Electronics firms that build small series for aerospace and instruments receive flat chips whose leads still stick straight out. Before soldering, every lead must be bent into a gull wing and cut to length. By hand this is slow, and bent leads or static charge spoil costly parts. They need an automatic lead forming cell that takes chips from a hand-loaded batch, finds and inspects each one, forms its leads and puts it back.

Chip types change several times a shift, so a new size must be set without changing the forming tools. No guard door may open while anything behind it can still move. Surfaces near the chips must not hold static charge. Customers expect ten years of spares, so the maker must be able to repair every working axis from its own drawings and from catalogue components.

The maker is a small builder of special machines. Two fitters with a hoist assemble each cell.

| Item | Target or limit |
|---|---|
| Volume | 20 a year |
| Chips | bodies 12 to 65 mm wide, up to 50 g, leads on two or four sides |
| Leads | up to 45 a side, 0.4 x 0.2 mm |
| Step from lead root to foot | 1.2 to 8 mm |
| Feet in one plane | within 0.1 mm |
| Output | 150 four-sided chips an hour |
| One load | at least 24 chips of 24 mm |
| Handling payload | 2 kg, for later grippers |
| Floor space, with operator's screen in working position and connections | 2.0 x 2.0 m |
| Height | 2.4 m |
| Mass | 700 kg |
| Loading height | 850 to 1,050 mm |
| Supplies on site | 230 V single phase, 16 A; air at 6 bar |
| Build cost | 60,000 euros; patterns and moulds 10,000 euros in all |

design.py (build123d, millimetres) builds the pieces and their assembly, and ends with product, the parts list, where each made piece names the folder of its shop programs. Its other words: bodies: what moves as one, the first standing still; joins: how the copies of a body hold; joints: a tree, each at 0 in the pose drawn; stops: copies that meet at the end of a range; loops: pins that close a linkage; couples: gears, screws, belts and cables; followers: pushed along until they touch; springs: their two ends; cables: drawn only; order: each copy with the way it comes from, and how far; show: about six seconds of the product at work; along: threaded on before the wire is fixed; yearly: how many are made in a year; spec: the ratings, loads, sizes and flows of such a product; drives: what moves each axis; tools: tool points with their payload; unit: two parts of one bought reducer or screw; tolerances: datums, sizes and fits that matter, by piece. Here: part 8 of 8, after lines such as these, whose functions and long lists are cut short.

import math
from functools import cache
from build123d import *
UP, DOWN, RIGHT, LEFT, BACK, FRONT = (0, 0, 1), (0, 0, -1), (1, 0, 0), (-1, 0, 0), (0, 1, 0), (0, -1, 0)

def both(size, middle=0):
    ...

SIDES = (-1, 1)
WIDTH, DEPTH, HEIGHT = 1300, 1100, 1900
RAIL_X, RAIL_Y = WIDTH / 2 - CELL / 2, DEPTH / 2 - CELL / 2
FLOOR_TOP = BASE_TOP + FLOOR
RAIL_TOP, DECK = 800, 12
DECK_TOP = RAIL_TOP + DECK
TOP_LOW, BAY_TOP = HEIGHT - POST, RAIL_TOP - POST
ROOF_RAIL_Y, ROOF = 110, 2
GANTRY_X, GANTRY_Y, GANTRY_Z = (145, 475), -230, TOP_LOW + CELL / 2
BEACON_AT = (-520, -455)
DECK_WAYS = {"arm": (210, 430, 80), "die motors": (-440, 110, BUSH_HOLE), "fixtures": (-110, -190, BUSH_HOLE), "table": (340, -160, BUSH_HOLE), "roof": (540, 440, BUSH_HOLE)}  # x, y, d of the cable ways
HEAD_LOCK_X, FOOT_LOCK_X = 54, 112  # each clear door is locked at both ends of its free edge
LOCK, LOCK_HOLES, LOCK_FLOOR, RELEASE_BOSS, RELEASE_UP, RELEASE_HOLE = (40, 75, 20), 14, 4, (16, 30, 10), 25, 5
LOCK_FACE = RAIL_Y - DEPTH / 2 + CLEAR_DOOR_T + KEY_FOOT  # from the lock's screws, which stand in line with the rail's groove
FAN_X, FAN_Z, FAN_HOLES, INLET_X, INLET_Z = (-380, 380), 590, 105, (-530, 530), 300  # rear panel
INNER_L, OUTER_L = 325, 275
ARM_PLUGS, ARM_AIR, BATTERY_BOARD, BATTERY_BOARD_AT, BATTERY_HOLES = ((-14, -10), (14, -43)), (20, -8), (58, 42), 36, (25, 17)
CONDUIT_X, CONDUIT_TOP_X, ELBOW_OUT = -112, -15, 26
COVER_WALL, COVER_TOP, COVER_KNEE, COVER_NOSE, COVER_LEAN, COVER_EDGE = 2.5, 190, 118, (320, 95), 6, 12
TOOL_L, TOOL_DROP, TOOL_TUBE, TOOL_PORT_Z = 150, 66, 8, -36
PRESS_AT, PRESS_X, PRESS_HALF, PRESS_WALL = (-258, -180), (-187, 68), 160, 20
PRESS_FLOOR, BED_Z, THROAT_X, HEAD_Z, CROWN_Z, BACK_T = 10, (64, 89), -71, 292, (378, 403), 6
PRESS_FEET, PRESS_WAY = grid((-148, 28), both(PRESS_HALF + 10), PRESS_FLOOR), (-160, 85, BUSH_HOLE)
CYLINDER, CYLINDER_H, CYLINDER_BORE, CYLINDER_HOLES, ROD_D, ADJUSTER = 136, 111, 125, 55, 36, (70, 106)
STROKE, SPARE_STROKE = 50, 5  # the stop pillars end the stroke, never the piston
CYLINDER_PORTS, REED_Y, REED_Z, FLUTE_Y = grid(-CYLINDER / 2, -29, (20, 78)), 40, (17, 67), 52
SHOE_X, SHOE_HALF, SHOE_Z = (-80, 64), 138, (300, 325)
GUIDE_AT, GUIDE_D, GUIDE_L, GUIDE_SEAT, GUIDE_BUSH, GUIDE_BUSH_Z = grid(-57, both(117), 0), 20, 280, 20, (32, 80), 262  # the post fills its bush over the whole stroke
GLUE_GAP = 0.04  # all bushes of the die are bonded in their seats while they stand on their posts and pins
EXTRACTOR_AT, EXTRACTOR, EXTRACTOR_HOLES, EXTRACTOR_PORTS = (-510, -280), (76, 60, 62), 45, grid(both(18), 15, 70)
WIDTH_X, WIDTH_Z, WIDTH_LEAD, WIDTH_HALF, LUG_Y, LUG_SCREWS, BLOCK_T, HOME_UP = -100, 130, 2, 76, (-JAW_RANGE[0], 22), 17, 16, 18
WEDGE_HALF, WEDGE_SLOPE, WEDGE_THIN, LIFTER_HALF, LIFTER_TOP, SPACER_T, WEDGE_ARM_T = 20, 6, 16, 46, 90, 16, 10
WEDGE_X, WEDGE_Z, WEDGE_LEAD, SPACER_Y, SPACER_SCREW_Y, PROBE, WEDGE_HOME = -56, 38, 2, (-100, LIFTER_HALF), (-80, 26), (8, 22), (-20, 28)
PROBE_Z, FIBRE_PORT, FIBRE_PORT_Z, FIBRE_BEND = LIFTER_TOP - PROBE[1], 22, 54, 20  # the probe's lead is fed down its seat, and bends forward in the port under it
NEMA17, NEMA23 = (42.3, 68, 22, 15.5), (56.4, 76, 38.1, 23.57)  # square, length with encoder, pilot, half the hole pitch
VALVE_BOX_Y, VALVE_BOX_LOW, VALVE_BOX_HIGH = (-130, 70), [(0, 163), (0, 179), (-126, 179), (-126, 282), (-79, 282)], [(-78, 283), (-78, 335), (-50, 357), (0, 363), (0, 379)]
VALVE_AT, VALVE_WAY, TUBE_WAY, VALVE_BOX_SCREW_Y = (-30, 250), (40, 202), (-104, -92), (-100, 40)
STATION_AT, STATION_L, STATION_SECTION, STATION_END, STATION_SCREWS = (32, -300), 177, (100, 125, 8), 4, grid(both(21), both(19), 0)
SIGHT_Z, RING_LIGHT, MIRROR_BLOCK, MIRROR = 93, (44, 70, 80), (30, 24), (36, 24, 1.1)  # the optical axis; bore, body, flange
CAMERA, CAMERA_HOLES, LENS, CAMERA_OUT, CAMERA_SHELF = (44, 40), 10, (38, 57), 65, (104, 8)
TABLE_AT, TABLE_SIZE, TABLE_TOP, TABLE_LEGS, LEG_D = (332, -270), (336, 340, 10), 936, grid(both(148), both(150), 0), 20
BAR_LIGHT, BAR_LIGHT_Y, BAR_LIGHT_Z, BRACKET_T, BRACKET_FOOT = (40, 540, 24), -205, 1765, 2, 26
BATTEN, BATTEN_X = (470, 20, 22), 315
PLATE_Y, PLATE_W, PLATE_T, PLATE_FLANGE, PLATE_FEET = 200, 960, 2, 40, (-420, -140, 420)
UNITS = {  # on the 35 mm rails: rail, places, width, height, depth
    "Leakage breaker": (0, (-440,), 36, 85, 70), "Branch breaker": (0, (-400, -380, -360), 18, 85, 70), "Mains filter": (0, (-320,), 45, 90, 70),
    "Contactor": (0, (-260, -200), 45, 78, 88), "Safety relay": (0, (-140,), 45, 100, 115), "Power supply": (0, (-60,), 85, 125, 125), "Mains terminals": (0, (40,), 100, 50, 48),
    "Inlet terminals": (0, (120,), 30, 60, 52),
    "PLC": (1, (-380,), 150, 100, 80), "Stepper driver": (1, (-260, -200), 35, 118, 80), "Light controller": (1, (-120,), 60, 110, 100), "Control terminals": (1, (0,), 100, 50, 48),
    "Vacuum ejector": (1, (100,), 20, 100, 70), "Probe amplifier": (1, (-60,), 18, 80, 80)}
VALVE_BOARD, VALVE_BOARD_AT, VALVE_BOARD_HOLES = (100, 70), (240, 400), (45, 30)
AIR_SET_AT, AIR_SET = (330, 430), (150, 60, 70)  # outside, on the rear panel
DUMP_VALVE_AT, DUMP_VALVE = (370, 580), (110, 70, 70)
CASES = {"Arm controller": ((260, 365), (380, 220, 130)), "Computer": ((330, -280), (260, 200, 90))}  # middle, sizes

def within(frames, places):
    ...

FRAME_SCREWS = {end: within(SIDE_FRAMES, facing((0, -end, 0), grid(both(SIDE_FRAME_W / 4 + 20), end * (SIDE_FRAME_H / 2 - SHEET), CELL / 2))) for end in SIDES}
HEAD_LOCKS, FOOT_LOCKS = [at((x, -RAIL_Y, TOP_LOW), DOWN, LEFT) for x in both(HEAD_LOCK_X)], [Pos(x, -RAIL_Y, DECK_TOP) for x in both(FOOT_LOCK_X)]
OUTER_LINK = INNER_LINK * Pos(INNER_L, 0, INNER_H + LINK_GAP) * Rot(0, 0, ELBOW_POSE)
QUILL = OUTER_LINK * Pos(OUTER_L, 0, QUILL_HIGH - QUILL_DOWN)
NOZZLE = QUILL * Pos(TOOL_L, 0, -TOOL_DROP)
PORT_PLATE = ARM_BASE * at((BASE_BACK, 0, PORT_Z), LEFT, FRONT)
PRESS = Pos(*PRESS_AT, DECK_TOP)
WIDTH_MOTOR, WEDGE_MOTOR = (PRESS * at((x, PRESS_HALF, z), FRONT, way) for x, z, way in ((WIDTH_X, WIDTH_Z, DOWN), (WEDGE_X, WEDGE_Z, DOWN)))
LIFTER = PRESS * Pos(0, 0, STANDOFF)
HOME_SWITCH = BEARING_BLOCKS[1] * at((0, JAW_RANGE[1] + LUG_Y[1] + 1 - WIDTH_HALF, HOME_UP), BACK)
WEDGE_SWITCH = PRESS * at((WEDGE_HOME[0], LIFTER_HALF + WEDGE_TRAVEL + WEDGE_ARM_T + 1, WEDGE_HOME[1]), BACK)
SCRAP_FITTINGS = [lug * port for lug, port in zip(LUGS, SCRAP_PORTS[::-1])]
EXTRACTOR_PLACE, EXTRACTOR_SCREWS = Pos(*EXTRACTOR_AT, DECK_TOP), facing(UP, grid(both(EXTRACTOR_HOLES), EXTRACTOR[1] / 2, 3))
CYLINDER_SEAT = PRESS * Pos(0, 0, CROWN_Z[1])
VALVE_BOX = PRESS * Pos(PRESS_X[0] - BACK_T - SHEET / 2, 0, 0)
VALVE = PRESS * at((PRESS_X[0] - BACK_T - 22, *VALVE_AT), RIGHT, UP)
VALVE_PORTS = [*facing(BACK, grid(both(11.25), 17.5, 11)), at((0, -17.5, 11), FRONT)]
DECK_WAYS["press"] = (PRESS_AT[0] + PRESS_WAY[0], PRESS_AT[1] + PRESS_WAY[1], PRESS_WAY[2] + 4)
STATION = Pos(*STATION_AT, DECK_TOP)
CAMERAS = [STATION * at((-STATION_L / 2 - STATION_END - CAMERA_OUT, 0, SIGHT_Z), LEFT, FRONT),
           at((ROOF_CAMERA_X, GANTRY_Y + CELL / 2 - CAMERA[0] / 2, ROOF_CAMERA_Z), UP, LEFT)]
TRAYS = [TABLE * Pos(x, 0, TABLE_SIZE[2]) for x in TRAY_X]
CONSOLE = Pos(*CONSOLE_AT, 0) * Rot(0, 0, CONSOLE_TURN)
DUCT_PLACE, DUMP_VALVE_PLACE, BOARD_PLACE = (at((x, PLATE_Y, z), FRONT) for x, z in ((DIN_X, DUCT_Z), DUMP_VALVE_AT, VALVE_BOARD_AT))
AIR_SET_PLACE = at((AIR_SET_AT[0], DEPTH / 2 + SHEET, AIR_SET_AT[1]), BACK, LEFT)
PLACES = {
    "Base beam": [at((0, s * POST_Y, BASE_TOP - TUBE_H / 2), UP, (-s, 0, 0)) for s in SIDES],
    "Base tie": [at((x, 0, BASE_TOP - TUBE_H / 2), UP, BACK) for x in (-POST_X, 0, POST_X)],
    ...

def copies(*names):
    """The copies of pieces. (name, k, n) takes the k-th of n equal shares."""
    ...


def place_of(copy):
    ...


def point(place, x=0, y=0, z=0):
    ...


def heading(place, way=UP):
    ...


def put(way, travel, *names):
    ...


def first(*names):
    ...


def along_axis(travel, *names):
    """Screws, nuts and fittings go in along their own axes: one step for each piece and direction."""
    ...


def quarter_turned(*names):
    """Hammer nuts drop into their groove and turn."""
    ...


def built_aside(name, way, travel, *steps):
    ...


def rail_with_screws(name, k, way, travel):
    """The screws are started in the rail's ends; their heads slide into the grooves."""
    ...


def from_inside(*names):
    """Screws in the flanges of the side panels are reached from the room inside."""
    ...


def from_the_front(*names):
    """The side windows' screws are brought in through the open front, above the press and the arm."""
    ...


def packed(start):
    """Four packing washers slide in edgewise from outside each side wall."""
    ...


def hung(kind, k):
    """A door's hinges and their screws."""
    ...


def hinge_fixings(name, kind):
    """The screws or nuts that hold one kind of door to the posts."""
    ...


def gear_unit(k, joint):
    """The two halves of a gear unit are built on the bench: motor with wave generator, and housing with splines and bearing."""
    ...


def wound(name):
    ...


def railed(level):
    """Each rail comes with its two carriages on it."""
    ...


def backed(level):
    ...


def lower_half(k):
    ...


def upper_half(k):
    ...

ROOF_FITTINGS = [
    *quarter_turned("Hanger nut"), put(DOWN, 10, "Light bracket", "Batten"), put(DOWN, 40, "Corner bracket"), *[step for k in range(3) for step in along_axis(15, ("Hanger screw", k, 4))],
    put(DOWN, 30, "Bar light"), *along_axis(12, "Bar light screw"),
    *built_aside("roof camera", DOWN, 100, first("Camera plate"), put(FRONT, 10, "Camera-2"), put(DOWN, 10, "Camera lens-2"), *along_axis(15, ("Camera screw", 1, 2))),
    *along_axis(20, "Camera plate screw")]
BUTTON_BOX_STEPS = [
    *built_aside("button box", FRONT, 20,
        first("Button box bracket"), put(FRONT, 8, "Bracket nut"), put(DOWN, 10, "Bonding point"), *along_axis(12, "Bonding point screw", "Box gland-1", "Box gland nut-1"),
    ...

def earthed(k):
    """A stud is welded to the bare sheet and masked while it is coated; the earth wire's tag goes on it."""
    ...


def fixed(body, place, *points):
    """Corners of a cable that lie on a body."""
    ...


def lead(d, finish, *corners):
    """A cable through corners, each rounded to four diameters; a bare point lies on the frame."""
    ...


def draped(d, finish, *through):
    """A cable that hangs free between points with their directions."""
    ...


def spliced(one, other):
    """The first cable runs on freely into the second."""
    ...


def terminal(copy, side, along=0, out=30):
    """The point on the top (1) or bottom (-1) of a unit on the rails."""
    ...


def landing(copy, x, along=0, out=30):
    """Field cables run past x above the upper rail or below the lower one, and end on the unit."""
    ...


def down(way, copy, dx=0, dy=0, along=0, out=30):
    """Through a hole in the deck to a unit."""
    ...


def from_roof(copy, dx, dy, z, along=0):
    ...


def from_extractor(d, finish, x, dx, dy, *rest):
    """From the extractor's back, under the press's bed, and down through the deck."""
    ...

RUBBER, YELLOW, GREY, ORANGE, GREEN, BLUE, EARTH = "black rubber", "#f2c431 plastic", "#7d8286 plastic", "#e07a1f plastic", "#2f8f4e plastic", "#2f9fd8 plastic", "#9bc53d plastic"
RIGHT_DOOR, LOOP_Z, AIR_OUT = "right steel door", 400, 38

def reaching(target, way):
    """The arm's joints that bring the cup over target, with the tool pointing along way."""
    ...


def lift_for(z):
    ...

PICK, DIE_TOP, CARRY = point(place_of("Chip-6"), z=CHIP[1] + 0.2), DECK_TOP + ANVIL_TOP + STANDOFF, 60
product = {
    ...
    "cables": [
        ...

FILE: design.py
        # the vacuum tube's last part is a coil that follows the quill's stroke and turns; it is drawn straight
        draped(6, RUBBER, *[("outer link", point(OUTER_LINK, x, y, z), heading(OUTER_LINK, way)) for x, y, z, way in (
            (CONDUIT_TOP_X + 45, 0, COVER_TOP + 4, UP), (CONDUIT_TOP_X + 75, 8, COVER_TOP + 34, RIGHT), (OUTER_L - 20, 34, COVER_TOP - 36, (1, 0, -0.4)), (OUTER_L + 62, 20, 80, DOWN), (OUTER_L + 48, 0, 0, (-0.3, 0, -1)))],
               ("quill", point(QUILL, 22, 0, TOOL_PORT_Z), heading(QUILL, LEFT))),
        lead(6, RUBBER, *fixed("frame", PORT_PLATE, (*ARM_AIR, -9), (*ARM_AIR, 62)), (*point(PORT_PLATE, *ARM_AIR, 62)[:2], 480), (515, 470, 480), (515, 140, 480), *landing("Vacuum ejector-1", 515, 0, 45)),
        # air and press
        lead(8, BLUE, *fixed("frame", AIR_SET_PLACE, (AIR_SET[0] / 2 + 60, 0, 120), (AIR_SET[0] / 2 + 60, 0, AIR_OUT), (AIR_SET[0] / 2, 0, AIR_OUT))),
        lead(8, BLUE, *fixed("frame", AIR_SET_PLACE, (-AIR_SET[0] / 2, 0, AIR_OUT), (AIR_SET_AT[0] - INLET_X[1], 0, AIR_OUT)), (INLET_X[1], DEPTH / 2 + 85, INLET_Z), (INLET_X[1], PLATE_Y - AIR_OUT, INLET_Z),
             *fixed("frame", DUMP_VALVE_PLACE, (INLET_X[1] - DUMP_VALVE_AT[0], 0, AIR_OUT), (DUMP_VALVE[0] / 2, 0, AIR_OUT))),
        lead(6, BLUE, (DUMP_VALVE_AT[0] + 25, PLATE_Y - 45, DUMP_VALVE_AT[1] - DUMP_VALVE[1] / 2), (DUMP_VALVE_AT[0] + 25, PLATE_Y - 45, 468), (100, PLATE_Y - 45, 468), terminal("Vacuum ejector-1", 1, 0, 45)),
        lead(8, BLUE, *fixed("frame", DUMP_VALVE_PLACE, (-DUMP_VALVE[0] / 2, 0, AIR_OUT), (-110, 0, AIR_OUT), (-110, 0, PLATE_Y - DECK_WAYS["press"][1])), (*DECK_WAYS["press"][:2], DUMP_VALVE_AT[1]),
             *fixed("frame", PRESS, (*PRESS_WAY[:2], 120), (-148, *VALVE_WAY), (-262, *VALVE_WAY), (-262, VALVE_WAY[0] + 8, VALVE_AT[1] + 12), (PRESS_X[0] - BACK_T - 11, VALVE_AT[0] + 78, VALVE_AT[1]), (PRESS_X[0] - BACK_T - 11, VALVE_AT[0] + 26, VALVE_AT[1]))),
        from_extractor(6, BLUE, EXTRACTOR_AT[0] + 15, -11, 3, *[point(DUMP_VALVE_PLACE, x, -18, z) for x, z in ((-110, 280), (-110, AIR_OUT), (-DUMP_VALVE[0] / 2, AIR_OUT))]),
        # the scrap tubes are soft, and follow the jaws
        *[lead(8, "clear", *fixed(jaw, fitting, (0, 0, 4), (0, 0, 26)), *fixed("frame", EXTRACTOR_PLACE, (x, point(fitting)[1] - EXTRACTOR_AT[1], z + rise), (x, y, z + rise), (x, y, z - 10)))
          for jaw, fitting, (x, y, z), rise in zip(("width", "front jaw"), SCRAP_FITTINGS, EXTRACTOR_PORTS, (48, 58))],

        *[draped(8, RUBBER, ("frame", point(port, z=8), heading(port)), ("frame", point(VALVE_BOX, TUBE_WAY[0] + 50, TUBE_WAY[1] - 10 * k, 226 + 10 * k), LEFT),
                 ("frame", point(VALVE_BOX, TUBE_WAY[0] - 5 + 10 * k, TUBE_WAY[1], VALVE_BOX_LOW[-1][1]), UP), ("frame", point(PRESS, -212 + 12 * k, -62, 486 - 14 * k), RIGHT), ("frame", point(end, z=8), heading(end, DOWN)))
          for k, (port, end) in enumerate(zip(within(VALVE, VALVE_PORTS[:2]), PLACES["Cylinder fitting"][::-1]))],
        lead(4, GREY, *fixed("frame", VALVE, (64, 42, 11), (64, 62, 11), (20, 62, -24), (-48, -62, -24)), *fixed("frame", PRESS, (-156, VALVE_WAY[0] - 9, VALVE_WAY[1]), (PRESS_WAY[0] - 4, PRESS_WAY[1] - 9, 120)),
             (DECK_WAYS["press"][0] - 4, DECK_WAYS["press"][1] - 9, 460), (VALVE_BOARD_AT[0], 60, 460), (VALVE_BOARD_AT[0], PLATE_Y - 13, 460), (VALVE_BOARD_AT[0], PLATE_Y - 13, VALVE_BOARD_AT[1] + 30)),
        *[lead(4, GREY, *fixed("frame", CYLINDER_SEAT, (-CYLINDER / 2, REED_Y, z + 20), (-CYLINDER / 2 - 20, REED_Y, z + 20)), *fixed("frame", PRESS, (-110, REED_Y + 30 + 8 * k, CROWN_Z[1] + 4), (-176, PRESS_HALF + 8 + 4 * k, CROWN_Z[1] + 4),
               (-176, PRESS_HALF + 30 + 4 * k, 300), (DECK_WAYS["die motors"][0] - PRESS_AT[0] - 10, DECK_WAYS["die motors"][1] - PRESS_AT[1] + 6 * k, 80)), *down("die motors", "PLC-1", -10, 6 * k, -20 + 10 * k))
          for k, z in enumerate(REED_Z)],
        *[lead(6, RUBBER, *fixed("frame", motor, (0, -size / 2 - 6, 10 - length), (0, -size / 2 - 36, 10 - length)), (DECK_WAYS["die motors"][0] + 4, DECK_WAYS["die motors"][1] + dy, DECK_TOP + 60), *down("die motors", driver, 4, dy))
          for motor, (size, length, _, _), dy, driver in ((WIDTH_MOTOR, NEMA23, 7, "Stepper driver-1"), (WEDGE_MOTOR, NEMA17, -7, "Stepper driver-2"))],
        lead(4, GREY, *fixed("frame", HOME_SWITCH, (0, 0, 48), (0, 0, 64)), *fixed("frame", PRESS, (PRESS_WAY[0], -125, WIDTH_Z + HOME_UP), (PRESS_WAY[0] + 9, -60, 115), (PRESS_WAY[0] + 9, PRESS_WAY[1] - 6, 115)), *down("press", "PLC-1", 9, -6, 10)),
        lead(4, GREY, *fixed("frame", WEDGE_SWITCH, (0, 0, 68), (0, 0, 165)), (DECK_WAYS["die motors"][0] - 4, DECK_WAYS["die motors"][1] - 14, DECK_TOP + WEDGE_HOME[1]), *down("die motors", "PLC-1", -4, -14, 0)),
        spliced(draped(3, GREY, ("standoff", point(LIFTER, z=PROBE_Z), DOWN)),
                lead(3, GREY, *fixed("standoff", LIFTER, (0, -FIBRE_BEND, PROBE_Z - FIBRE_BEND), (0, -LIFTER_HALF - 10, PROBE_Z - FIBRE_BEND)),
                     *fixed("frame", PRESS, (0, -120, 54), (PRESS_WAY[0] + 30, -120, 54), (PRESS_WAY[0] + 9, PRESS_WAY[1] + 6, 40)), *down("press", "Probe amplifier-1", 9, 6))),
        # cameras, lights and switches
        lead(6, RUBBER, *fixed("frame", CAMERAS[0], (0, 0, CAMERA[1] - 8), (0, 0, CAMERA[1] + 14)), (-175, -250, 880), (*DECK_WAYS["fixtures"][:2], 850), (*DECK_WAYS["fixtures"][:2], 400), (280, -260, 400), (280, -260, FLOOR_TOP + CASES["Computer"][1][2])),
        lead(3, RUBBER, *fixed("frame", STATION, (0, RING_LIGHT[2] / 2, STATION_SECTION[1] + 1.6), (0, 70, STATION_SECTION[1] + 1.6), (0, 80, 30)), (DECK_WAYS["fixtures"][0] + 7, DECK_WAYS["fixtures"][1], DECK_TOP + 30), *down("fixtures", "Light controller-1", 7, 0, -20)),
        *[lead(4, RUBBER, *fixed("frame", tray, (0, 0, -51), (0, 0, -76)), (DECK_WAYS["table"][0] + dx, DECK_WAYS["table"][1], TABLE_TOP - 76), *down("table", "PLC-1", dx, 0, 35 + dx)) for tray, dx in zip(TRAYS, both(3))],
        spliced(draped(6, RUBBER, *[("frame", point(CAMERAS[1], x, y, z), way) for x, y, z, way in (  # a service loop hangs beside the camera
                    (0, 0, CAMERA[1] - 8, UP), (0, 0, CAMERA[1] + 36, UP), (26, 0, CAMERA[1] + 66, LEFT), (52, -18, CAMERA[1] + 44, (0, 0.6, -1)), (26, -42, CAMERA[1] + 26, RIGHT))]),
                lead(6, RUBBER, (370, GANTRY_Y + 40, 1752), (410, GANTRY_Y + 40, 1785), (410, 432, 1750), (532, 432, 1750), (532, 432, 640), (565, 300, 640), (565, -230, 640), (400, -230, 640),
                     (400, -230, FLOOR_TOP + CASES["Computer"][1][2]))),
        lead(4, GREY, (GANTRY_X[0] + BAR_LIGHT[0] / 2, 40, BAR_LIGHT_Z + 12), (200, 40, BAR_LIGHT_Z + 12), (200, 450, BAR_LIGHT_Z + 12), *from_roof("Light controller-1", 0, 10, BAR_LIGHT_Z + 12, -8)),
        lead(4, GREY, (GANTRY_X[1] + BAR_LIGHT[0] / 2, 40, BAR_LIGHT_Z + 12), (531, 40, BAR_LIGHT_Z + 12), *from_roof("Light controller-1", -9, 6, BAR_LIGHT_Z + 12)),
        *[lead(d, colour, (x, -RAIL_Y + reach, z), (x, -444 + 5 * k, z), (554 - 5 * k, -444 + 5 * k, z), *from_roof(unit, 14 - 5 * k, -4, z, along))
          for k, (d, colour, x, reach, z, unit, along) in enumerate((*[(4, GREY, 100 * s, BATTEN[1] / 2, 1812, "Light controller-1", 15 + 5 * s) for s in SIDES],
                                                                     *[(5, YELLOW, HEAD_LOCK_X * s, LOCK_FACE + LOCK[1], 1807, "Safety relay-1", 5 * s) for s in SIDES]))],
        *[lead(5, YELLOW, *fixed("frame", lock, (10 * s, LOCK_FACE + LOCK[1], 8), (10 * s, LOCK[1] + 20, 8)), *[(x, DECK_WAYS[way][1], DECK_TOP + 26) for x in xs], *down(way, "Safety relay-1", -10, 0, 12 * s, 70))
          for s, lock, way, xs in zip(SIDES, FOOT_LOCKS, ("fixtures", "table"), ([DECK_WAYS["fixtures"][0] - 10], [FOOT_LOCK_X + 45, DECK_WAYS["table"][0] - 10]))],
        lead(5, GREY, (*BEACON_AT, HEIGHT + 30), (*BEACON_AT, 1800), (BEACON_AT[0] + 80, -420, 1800), (536, -420, 1800), *from_roof("PLC-1", -4, -11, 1800, -40)),
    ],
    "order": [
        first("Base beam-1"), put(BACK, 20, "Base tie"), put(BACK, 20, "Base beam-2"), *along_axis(10, "Beam cap"), put(DOWN, 30, "Foot plate"), put(UP, 20, "Bay floor"), put(UP, 20, "Door keeper"),
        put(UP, 20, "Post"), *along_axis(150, "Post screw"),
        *[put(DOWN, 20, f"Castor fork-{k}", f"Castor wheel-{k}") for k in range(1, 5)], *along_axis(22, "Castor screw"),
        *[step for k in range(1, 5) for step in built_aside(f"foot {k}", DOWN, 60, first(f"Levelling foot-{k}"), put(UP, 70, f"Foot lock nut-{k}"))],
        *rail_with_screws("Side rail", 0, UP, HEIGHT - BAY_TOP), *rail_with_screws("Side rail", 1, UP, HEIGHT - BAY_TOP),
        *built_aside("deck frame", UP, HEIGHT - BAY_TOP, first("Deck rail"), *rail_with_screws("Bearer", 0, LEFT, 560), *rail_with_screws("Bearer", 1, RIGHT, 560), *along_axis(22, "Deck rail screw")),
        *quarter_turned("Deck nut", "Panel nut"),
        put(DOWN, 5, "Floor nut"), *quarter_turned("Plate head nut"),
        *built_aside("electrics", BACK, 500, first("Mounting plate"), put(BACK, 10, "Valve board standoff", *copies("Plate nut")[:-2]), put(FRONT, 10, "DIN rail", "Wire duct", "Dump valve", "Valve board"),
            *along_axis(75, "Plate screw", ("Air set screw", 1, 2)), *along_axis(10, "Valve board screw"), put(FRONT, 10, *UNITS)),
        put(BACK, 30, *copies("Packing washer")[-2:]), put(BACK, 300, "Arm controller"), put(FRONT, 400, "Computer"), put(UP, 5, "Earth tag-1"), put(UP, 5, "Earth washer-1"), *[put(UP, 15, screw) for screw in copies("Floor screw")], *along_axis(15, "Earth screw-1", "Plate head screw"),
        *[step for k, way, fitting in ((1, LEFT, "Blanking plug"), (2, RIGHT, "Console gland"))
          for step in built_aside(f"side panel {k}", way, 40, first(f"Side panel-{k}"), *earthed(k + 1), *along_axis(15, fitting, f"Side panel nut-{k}"))],
        *built_aside("rear panel", BACK, 40, first("Rear panel"), *earthed(4), put(FRONT, 30, "Fan"), *along_axis(15, "Fan screw", "Inlet gland", "Inlet gland nut", *copies("Plate nut")[-2:], "Air set", ("Air set screw", 0, 2))),
        *packed(len(FRAME_SCREWS[1])), *from_inside("Panel screw"), *along_axis(15, "Rear panel screw"),
        *quarter_turned(*hinge_fixings("Hinge nut", "steel")),
        *built_aside("left door", FRONT, 60, first("Left steel door"), *earthed(0), *hung("Steel", 0), put(FRONT, 50, "Flush latch-1"), *along_axis(10, ("Latch screw", 0, 2))),
        *built_aside("right door", FRONT, 90, first("Right steel door"), *earthed(1), *hung("Steel", 1), put(FRONT, 50, "Flush latch-2"), *along_axis(10, ("Latch screw", 1, 2)),
            put(FRONT, 70, "Isolator", "Isolator knob"), *along_axis(65, "Isolator nut"), put(BACK, 25, "Isolator shroud"), *BUTTON_BOX_STEPS),
        *along_axis(15, *hinge_fixings("Hinge screw", "steel")),
        *[{"put": [tongue], "path": [[0, 70, 0], [150 * s, 0, 0], [0, 0, 600]]} for s, tongue in zip(SIDES, copies("Latch tongue"))],
        *built_aside("deck", UP, HEIGHT - RAIL_TOP + 20, first("Deck"), *along_axis(15, "Earth tag-2", "Earth washer-2", "Earth screw-2"), put(UP, 20, *copies("Arm cable bush", "Cable bush")[:-1])),
        *along_axis(22, "Deck screw"), put(UP, 10, "Scrap extractor", *copies("Guard lock")[1::2]), *along_axis(25, "Deck fixing screw"),
        *built_aside("press", UP, 30,
            first("Press floor"), put(UP, 15, "Wedge stop", "Cable bush-5"), put(UP, 10, "Wedge spacer"),
            *built_aside("wedge drive", UP, 70, first("Press rear wall"), *along_axis(55, "Wedge switch", "Home switch nut-2"), put(BACK, 330, "Standoff motor stator", "Standoff motor rotor"), *along_axis(25, "Standoff motor screw"),
                *built_aside("wedge", FRONT, 285, first("Wedge"), put(BACK, 10, "Wedge arm"), *along_axis(20, "Wedge arm screw", "Wedge nut", "Wedge nut screw"))),
            *built_aside("press front", FRONT, 30, first("Press front wall"), *along_axis(25, "Screw bush")), *along_axis(25, "Press floor screw"),
            *built_aside("lifter", UP, 50, first("Lifter"), put(UP, 50, "Standoff probe"), *along_axis(20, "Probe set screw")),
            *built_aside("lower die", UP, 120,
                first("Press bed"), put(UP, 30, "Guide post"), put(UP, 10, "Stop pillar"), *along_axis(45, "Guide post screw", "Stop pillar screw"),
                *backed(0), *railed(0), *lower_half(0), *lower_half(1),
                *built_aside("width drive", LEFT, 60, first("Width screw", "Width nut"),
                    put(BACK, 130, "Nut lug-1"), put(FRONT, 80, "Nut lug-2"), *along_axis(25, "Width nut screw"),
                    *built_aside("rear bearing", BACK, 65, first("Bearing block-1"), put(FRONT, 10, "Width bearing outer ring-1", "Width bearing inner ring-1")),
                    *built_aside("front bearing", FRONT, 20, first("Bearing block-2"), put(BACK, 10, "Width bearing outer ring-2", "Width bearing inner ring-2"), *along_axis(40, "Home switch", "Home switch nut-1")),
                    put(BACK, 20, "Width coupling")),
                *along_axis(70, "Lug screw"), *along_axis(10, "Scrap fitting"), *along_axis(40, "Bearing block screw"),
                put(FRONT, 30, "Front cheek"), put(BACK, 30, "Rear cheek"), put(DOWN, 45, ("Frame dowel", 0, 2)), *along_axis(45, *copies("Cheek screw")[:4]),
                put(BACK, 30, "Width motor stator", "Width motor rotor"), *along_axis(90, "Width motor screw")),
            *along_axis(45, "Bed screw"), put(FRONT, 10, "Press front cover"), *along_axis(12, ("Head cover screw", 1, 2)), put(UP, 180, "Pillar collar"), put(UP, 160, "Ram spring"),
            *built_aside("ram", UP, 200,
                first("Press crown"), put(UP, 110, "Cylinder body", "Cylinder rod"), *along_axis(130, "Cylinder screw"), *along_axis(15, "Cylinder fitting"), put(LEFT, 10, "Reed switch"),
                put(DOWN, 25, "Floating joint housing", "Floating joint stud, thread lock"),
                *built_aside("upper shoe", DOWN, 25, first("Upper shoe"), put(DOWN, 50, "Guide bush"), *railed(1)),
                *along_axis(45, "Shoe screw, thread lock"), *backed(1), *upper_half(0), *upper_half(1)),
            put(UP, 45, ("Frame dowel", 1, 2)), *along_axis(45, *copies("Cheek screw")[4:]), put(RIGHT, 10, "Head cover"), *along_axis(12, *copies("Head cover screw")[:4]),
            *built_aside("press back", LEFT, 10, first("Press back"), put(RIGHT, 20, "Press back bush")), *along_axis(12, "Press back screw"),
            *built_aside("valve", LEFT, 10, first("Ram valve"), *along_axis(15, "Valve fitting")), *along_axis(30, "Ram valve screw"),
            *built_aside("valve box", LEFT, 40, first("Valve box wall-1"), put(BACK, 10, "Valve box tray", "Valve box hood"), put(BACK, 10, "Valve box wall-2"), put(UP, 10, "Valve box grommet")),
            *along_axis(12, "Valve box screw")),
        *along_axis(25, "Press foot screw"),
        *built_aside("riser", UP, 30, first("Riser foot"), put(UP, 10, "Riser tube"), put(UP, 10, "Riser head"), put(UP, 15, "Arm dowel")), put(UP, 10, "Riser washer"), *along_axis(35, "Riser screw"),
        *built_aside("arm", UP, 30,
            first("Arm base"), *along_axis(20, "Shoulder buffer", "Conduit gland"), *along_axis(170, ("Conduit nut", 0, 2)),
            *built_aside("connectors", BACK, 30, first("Connector plate"), put(BACK, 10, "Battery board standoff"), *along_axis(20, "Arm power connector", "Arm power connector nut", "Arm signal connector", "Arm signal connector nut", "Air gland-1", "Air gland nut-1", "Battery board", "Battery board screw")),
            *along_axis(12, "Connector plate screw"),
            *gear_unit(0, "Shoulder"),
            *built_aside("inner link", UP, 60, first("Inner link"), *along_axis(15, "Elbow buffer", "Stop screw-1")), *along_axis(30, ("Link screw, thread lock", 0, 2)),
            *built_aside("outer link", UP, 70,
                first("Outer link"), *along_axis(15, "Stop screw-2"), put(UP, 15, "Motor deck dowel"), *gear_unit(1, "Elbow"),
                put(DOWN, 20, "Spline nut bearing", "Spline nut"), *along_axis(22, ("Nut bearing screw", 1, 2)), put(UP, 50, "Spline nut pulley"), *along_axis(50, ("Nut pulley screw, thread lock", 1, 2)),
                put(UP, 50, "Countershaft bearing outer ring-1", "Countershaft bearing inner ring-1"), put(UP, 50, "Belt idler"), *along_axis(20, "Idler screw, thread lock"),
                *built_aside("countershaft", UP, 50, first("Countershaft"), put(UP, 50, "Countershaft pinion"), *along_axis(8, "Pulley set screw, thread lock-3"), put(UP, 30, "Countershaft wheel"), *along_axis(30, "Pulley set screw, thread lock-4")),
                wound("Second roll belt"),
                *built_aside("motor deck", UP, 90, first("Motor deck"), put(DOWN, 10, "Countershaft bearing outer ring-2", "Countershaft bearing inner ring-2"),
                    put(UP, 30, "Lift motor stator", "Lift motor rotor", "Lift motor brake", "Lift motor encoder"),
                    put(UP, 30, "Roll motor stator", "Roll motor rotor", "Roll motor encoder"), put(DOWN, 10, "Quill motor nut"), *along_axis(110, "Quill motor screw"),
                    put(DOWN, 20, "Lift motor pulley", "Roll motor pulley"), *along_axis(20, "Pulley set screw, thread lock-1", "Pulley set screw, thread lock-2"),
                    put(UP, 20, "Screw nut bearing", "Screw nut"), *along_axis(30, ("Nut bearing screw", 0, 2)), put(DOWN, 10, "Screw nut pulley"), *along_axis(22, ("Nut pulley screw, thread lock", 0, 2)), wound("Lift belt")),
                wound("First roll belt"), *along_axis(20, "Motor deck screw"),
                put(UP, 250, "Quill"), put(DOWN, 40, "Stop collar-1"), put(UP, 20, "Stop collar-2"),
                *built_aside("cover", UP, 200, first("Arm cover"), *along_axis(20, "Conduit elbow", "Air gland-2"), *along_axis(180, ("Conduit nut", 1, 2), "Air gland nut-2")),
                *along_axis(14, "Cover screw")),
            *along_axis(30, ("Link screw, thread lock", 1, 2)),
            *built_aside("tool", DOWN, 25, first("Tool holder"), *along_axis(12, "Tool plug, thread sealant", "Tool fitting", "Tool tube"), put(heading(QUILL, RIGHT), 15, "Nozzle block"), put(DOWN, 10, "Cup fitting", "Suction cup")),
            *along_axis(15, "Tool set screw, thread lock")),
        *along_axis(35, "Arm base screw"),
        *built_aside("station", UP, 20, first("Station housing"),
            *built_aside("mirror", RIGHT, 120, first("Mirror block"), put(UP, 10, "Mirror")), *along_axis(20, "Mirror block screw"), put(RIGHT, 10, "Station lid"),
            *built_aside("lower camera", LEFT, 15, first("Station camera end"), put(LEFT, 10, "Camera shelf"), *along_axis(15, "Camera shelf screw"),
                *built_aside("camera and lens", UP, 20, first("Camera-1"), put(RIGHT, 10, "Camera lens-1")), *along_axis(15, ("Camera screw", 0, 2))),
            *along_axis(12, "Station end screw")),
        *along_axis(140, "Station screw"), put(UP, 20, "Ring light"), *along_axis(12, "Ring light screw"),
        *along_axis(15, "Deck stud"), put(UP, 20, "Gauge foot"), put(UP, 15, "Gauge post", "Table leg", "Teach pointer"),
        *built_aside("table", UP, 60, first("Tray table"), put(UP, 12, "Tray pin", "Tray key pin"), *along_axis(45, "Tray switch", "Tray switch nut")), *along_axis(25, "Table screw"),
        put(UP, 12, "Chip tray"), put(UP, 10, "Chip"), put(UP, 10, "Scrap bin"),
        *built_aside("roof frame", UP, 100,
            first("Roof rail"),
            *built_aside("gantry", RIGHT, 520, first("Gantry rail"), *rail_with_screws("Gantry bar", 0, FRONT, 320), *along_axis(22, "Gantry rail screw")),
            *along_axis(22, "Roof rail screw"),
            *rail_with_screws("Top side rail", 0, BACK, 620), *rail_with_screws("Top side rail", 1, BACK, 620),
            {"group": "front top rail", "steps": [first("Top rail-1"), *along_axis(22, ("Top rail screw", 0, 2))]}, put(LEFT, 1100, "@front top rail")),
        *rail_with_screws("Top rail", 1, UP, 100),
        *quarter_turned("Roof nut", "Window nut", *hinge_fixings("Hinge nut", "clear")),
        *ROOF_FITTINGS,
        *built_aside("roof", UP, 70, first("Roof"), put(DOWN, 10, "Roof foam"), put(UP, 15, "Beacon base", "Beacon green lens", "Beacon amber lens", "Beacon red lens", "Beacon cap"), *along_axis(15, "Beacon nut")),
        *along_axis(15, "Roof screw"),
        *[step for kind in ("Rear", "Side") for k, frame in enumerate(PLACES[f"{kind} window frame"], 1)
          for step in built_aside(f"{kind.lower()} window {k}", heading(frame, DOWN), 40, first(f"{kind} window frame-{k}"), *[put(heading(frame), 35, f"{kind} {name}-{k}") for name in ("window tape", "window")])],
        *packed(0), *from_the_front("Window sill screw", "Window head screw"), *along_axis(15, "Rear window screw"),
        put(DOWN, 10, *copies("Guard lock")[::2]), *along_axis(30, ("Hanger screw", 3, 4)),
        *[step for k in range(2) for step in built_aside(f"clear door {k + 1}", FRONT, 45, first(("Clear door", k, 2)), *hung("Clear", k),
            put(FRONT, 10, ("Door handle", k, 2)), *along_axis(25, *[(name, k, 2) for name in ("Handle cap", "Handle washer", "Handle screw", "Lock key", "Lock key screw")]))],
        *along_axis(15, *hinge_fixings("Hinge screw", "clear")),
        *quarter_turned("Console wall nut"), put(RIGHT, 20, "Console wall plate", "Console arm"), *along_axis(20, "Console wall screw"),
        *built_aside("console", heading(CONSOLE, FRONT), 30, first("Console stand"),
            *built_aside("shelf", DOWN, 10, first("Keyboard shelf"), put(DOWN, 5, "Shelf nut")), *along_axis(12, "Shelf screw")),
        *along_axis(12, "Console head screw"), *along_axis(20, "Clamping lever"), put(heading(CONSOLE, FRONT), 10, "Monitor", "Monitor screen"), *along_axis(12, "Monitor screw"), put(UP, 10, "Keyboard", "Mouse"),
    ],
    "show": [
        *[{"move": pose, "seconds": seconds} for pose, seconds in (
            ({**reaching(PICK, -90), "lift": CARRY}, 0.9), ({"lift": lift_for(PICK[2])}, 0.35), ({"lift": CARRY}, 0.35),
            ({**reaching(STATION_AT, 180), "width": 20, "wedge": 30}, 0.8), ({"lift": lift_for(DIE_TOP + 6), "width": 0, "wedge": 0}, 0.5),
            (reaching((PRESS_AT[0] + 110, PRESS_AT[1]), 180), 0.5), (reaching(PRESS_AT, 180), 0.4), ({"lift": lift_for(DIE_TOP + 2)}, 0.2), (reaching((PRESS_AT[0] + 110, PRESS_AT[1]), 180), 0.4),
            ({"ram": -STROKE}, 0.6), ({"ram": 0}, 0.5), ({"shoulder": 0, "elbow": 0, "roll": 0, "lift": 0}, 0.8))],
    ],
    "tools": [{"on": "Quill-1", "at": point(QUILL), "payload_kg": 2}],
    "spec": {"size": [None, None, HEIGHT + ROOF + 200], "grams": 530000,
             "volts": 230, "watts": 2500,
             "flows": [{"of": "air", "bar": 0.6, "in": point(NOZZLE, z=-12), "out": point(place_of("Tool fitting-1"), z=2), "bore": 1.5}]},  # vacuum, from the cup to the tool's fitting
    "tolerances": {name: {"general": "ISO 2768-mK", "features": [{"at": [x, y, sum(z) / 2], "d": d, "position": 0.04} for x, y, _ in GUIDE_AT]}
                   for name, z, d in (("Press bed", BED_Z, GUIDE_D), ("Upper shoe", SHOE_Z, GUIDE_BUSH[0] + GLUE_GAP))},
}
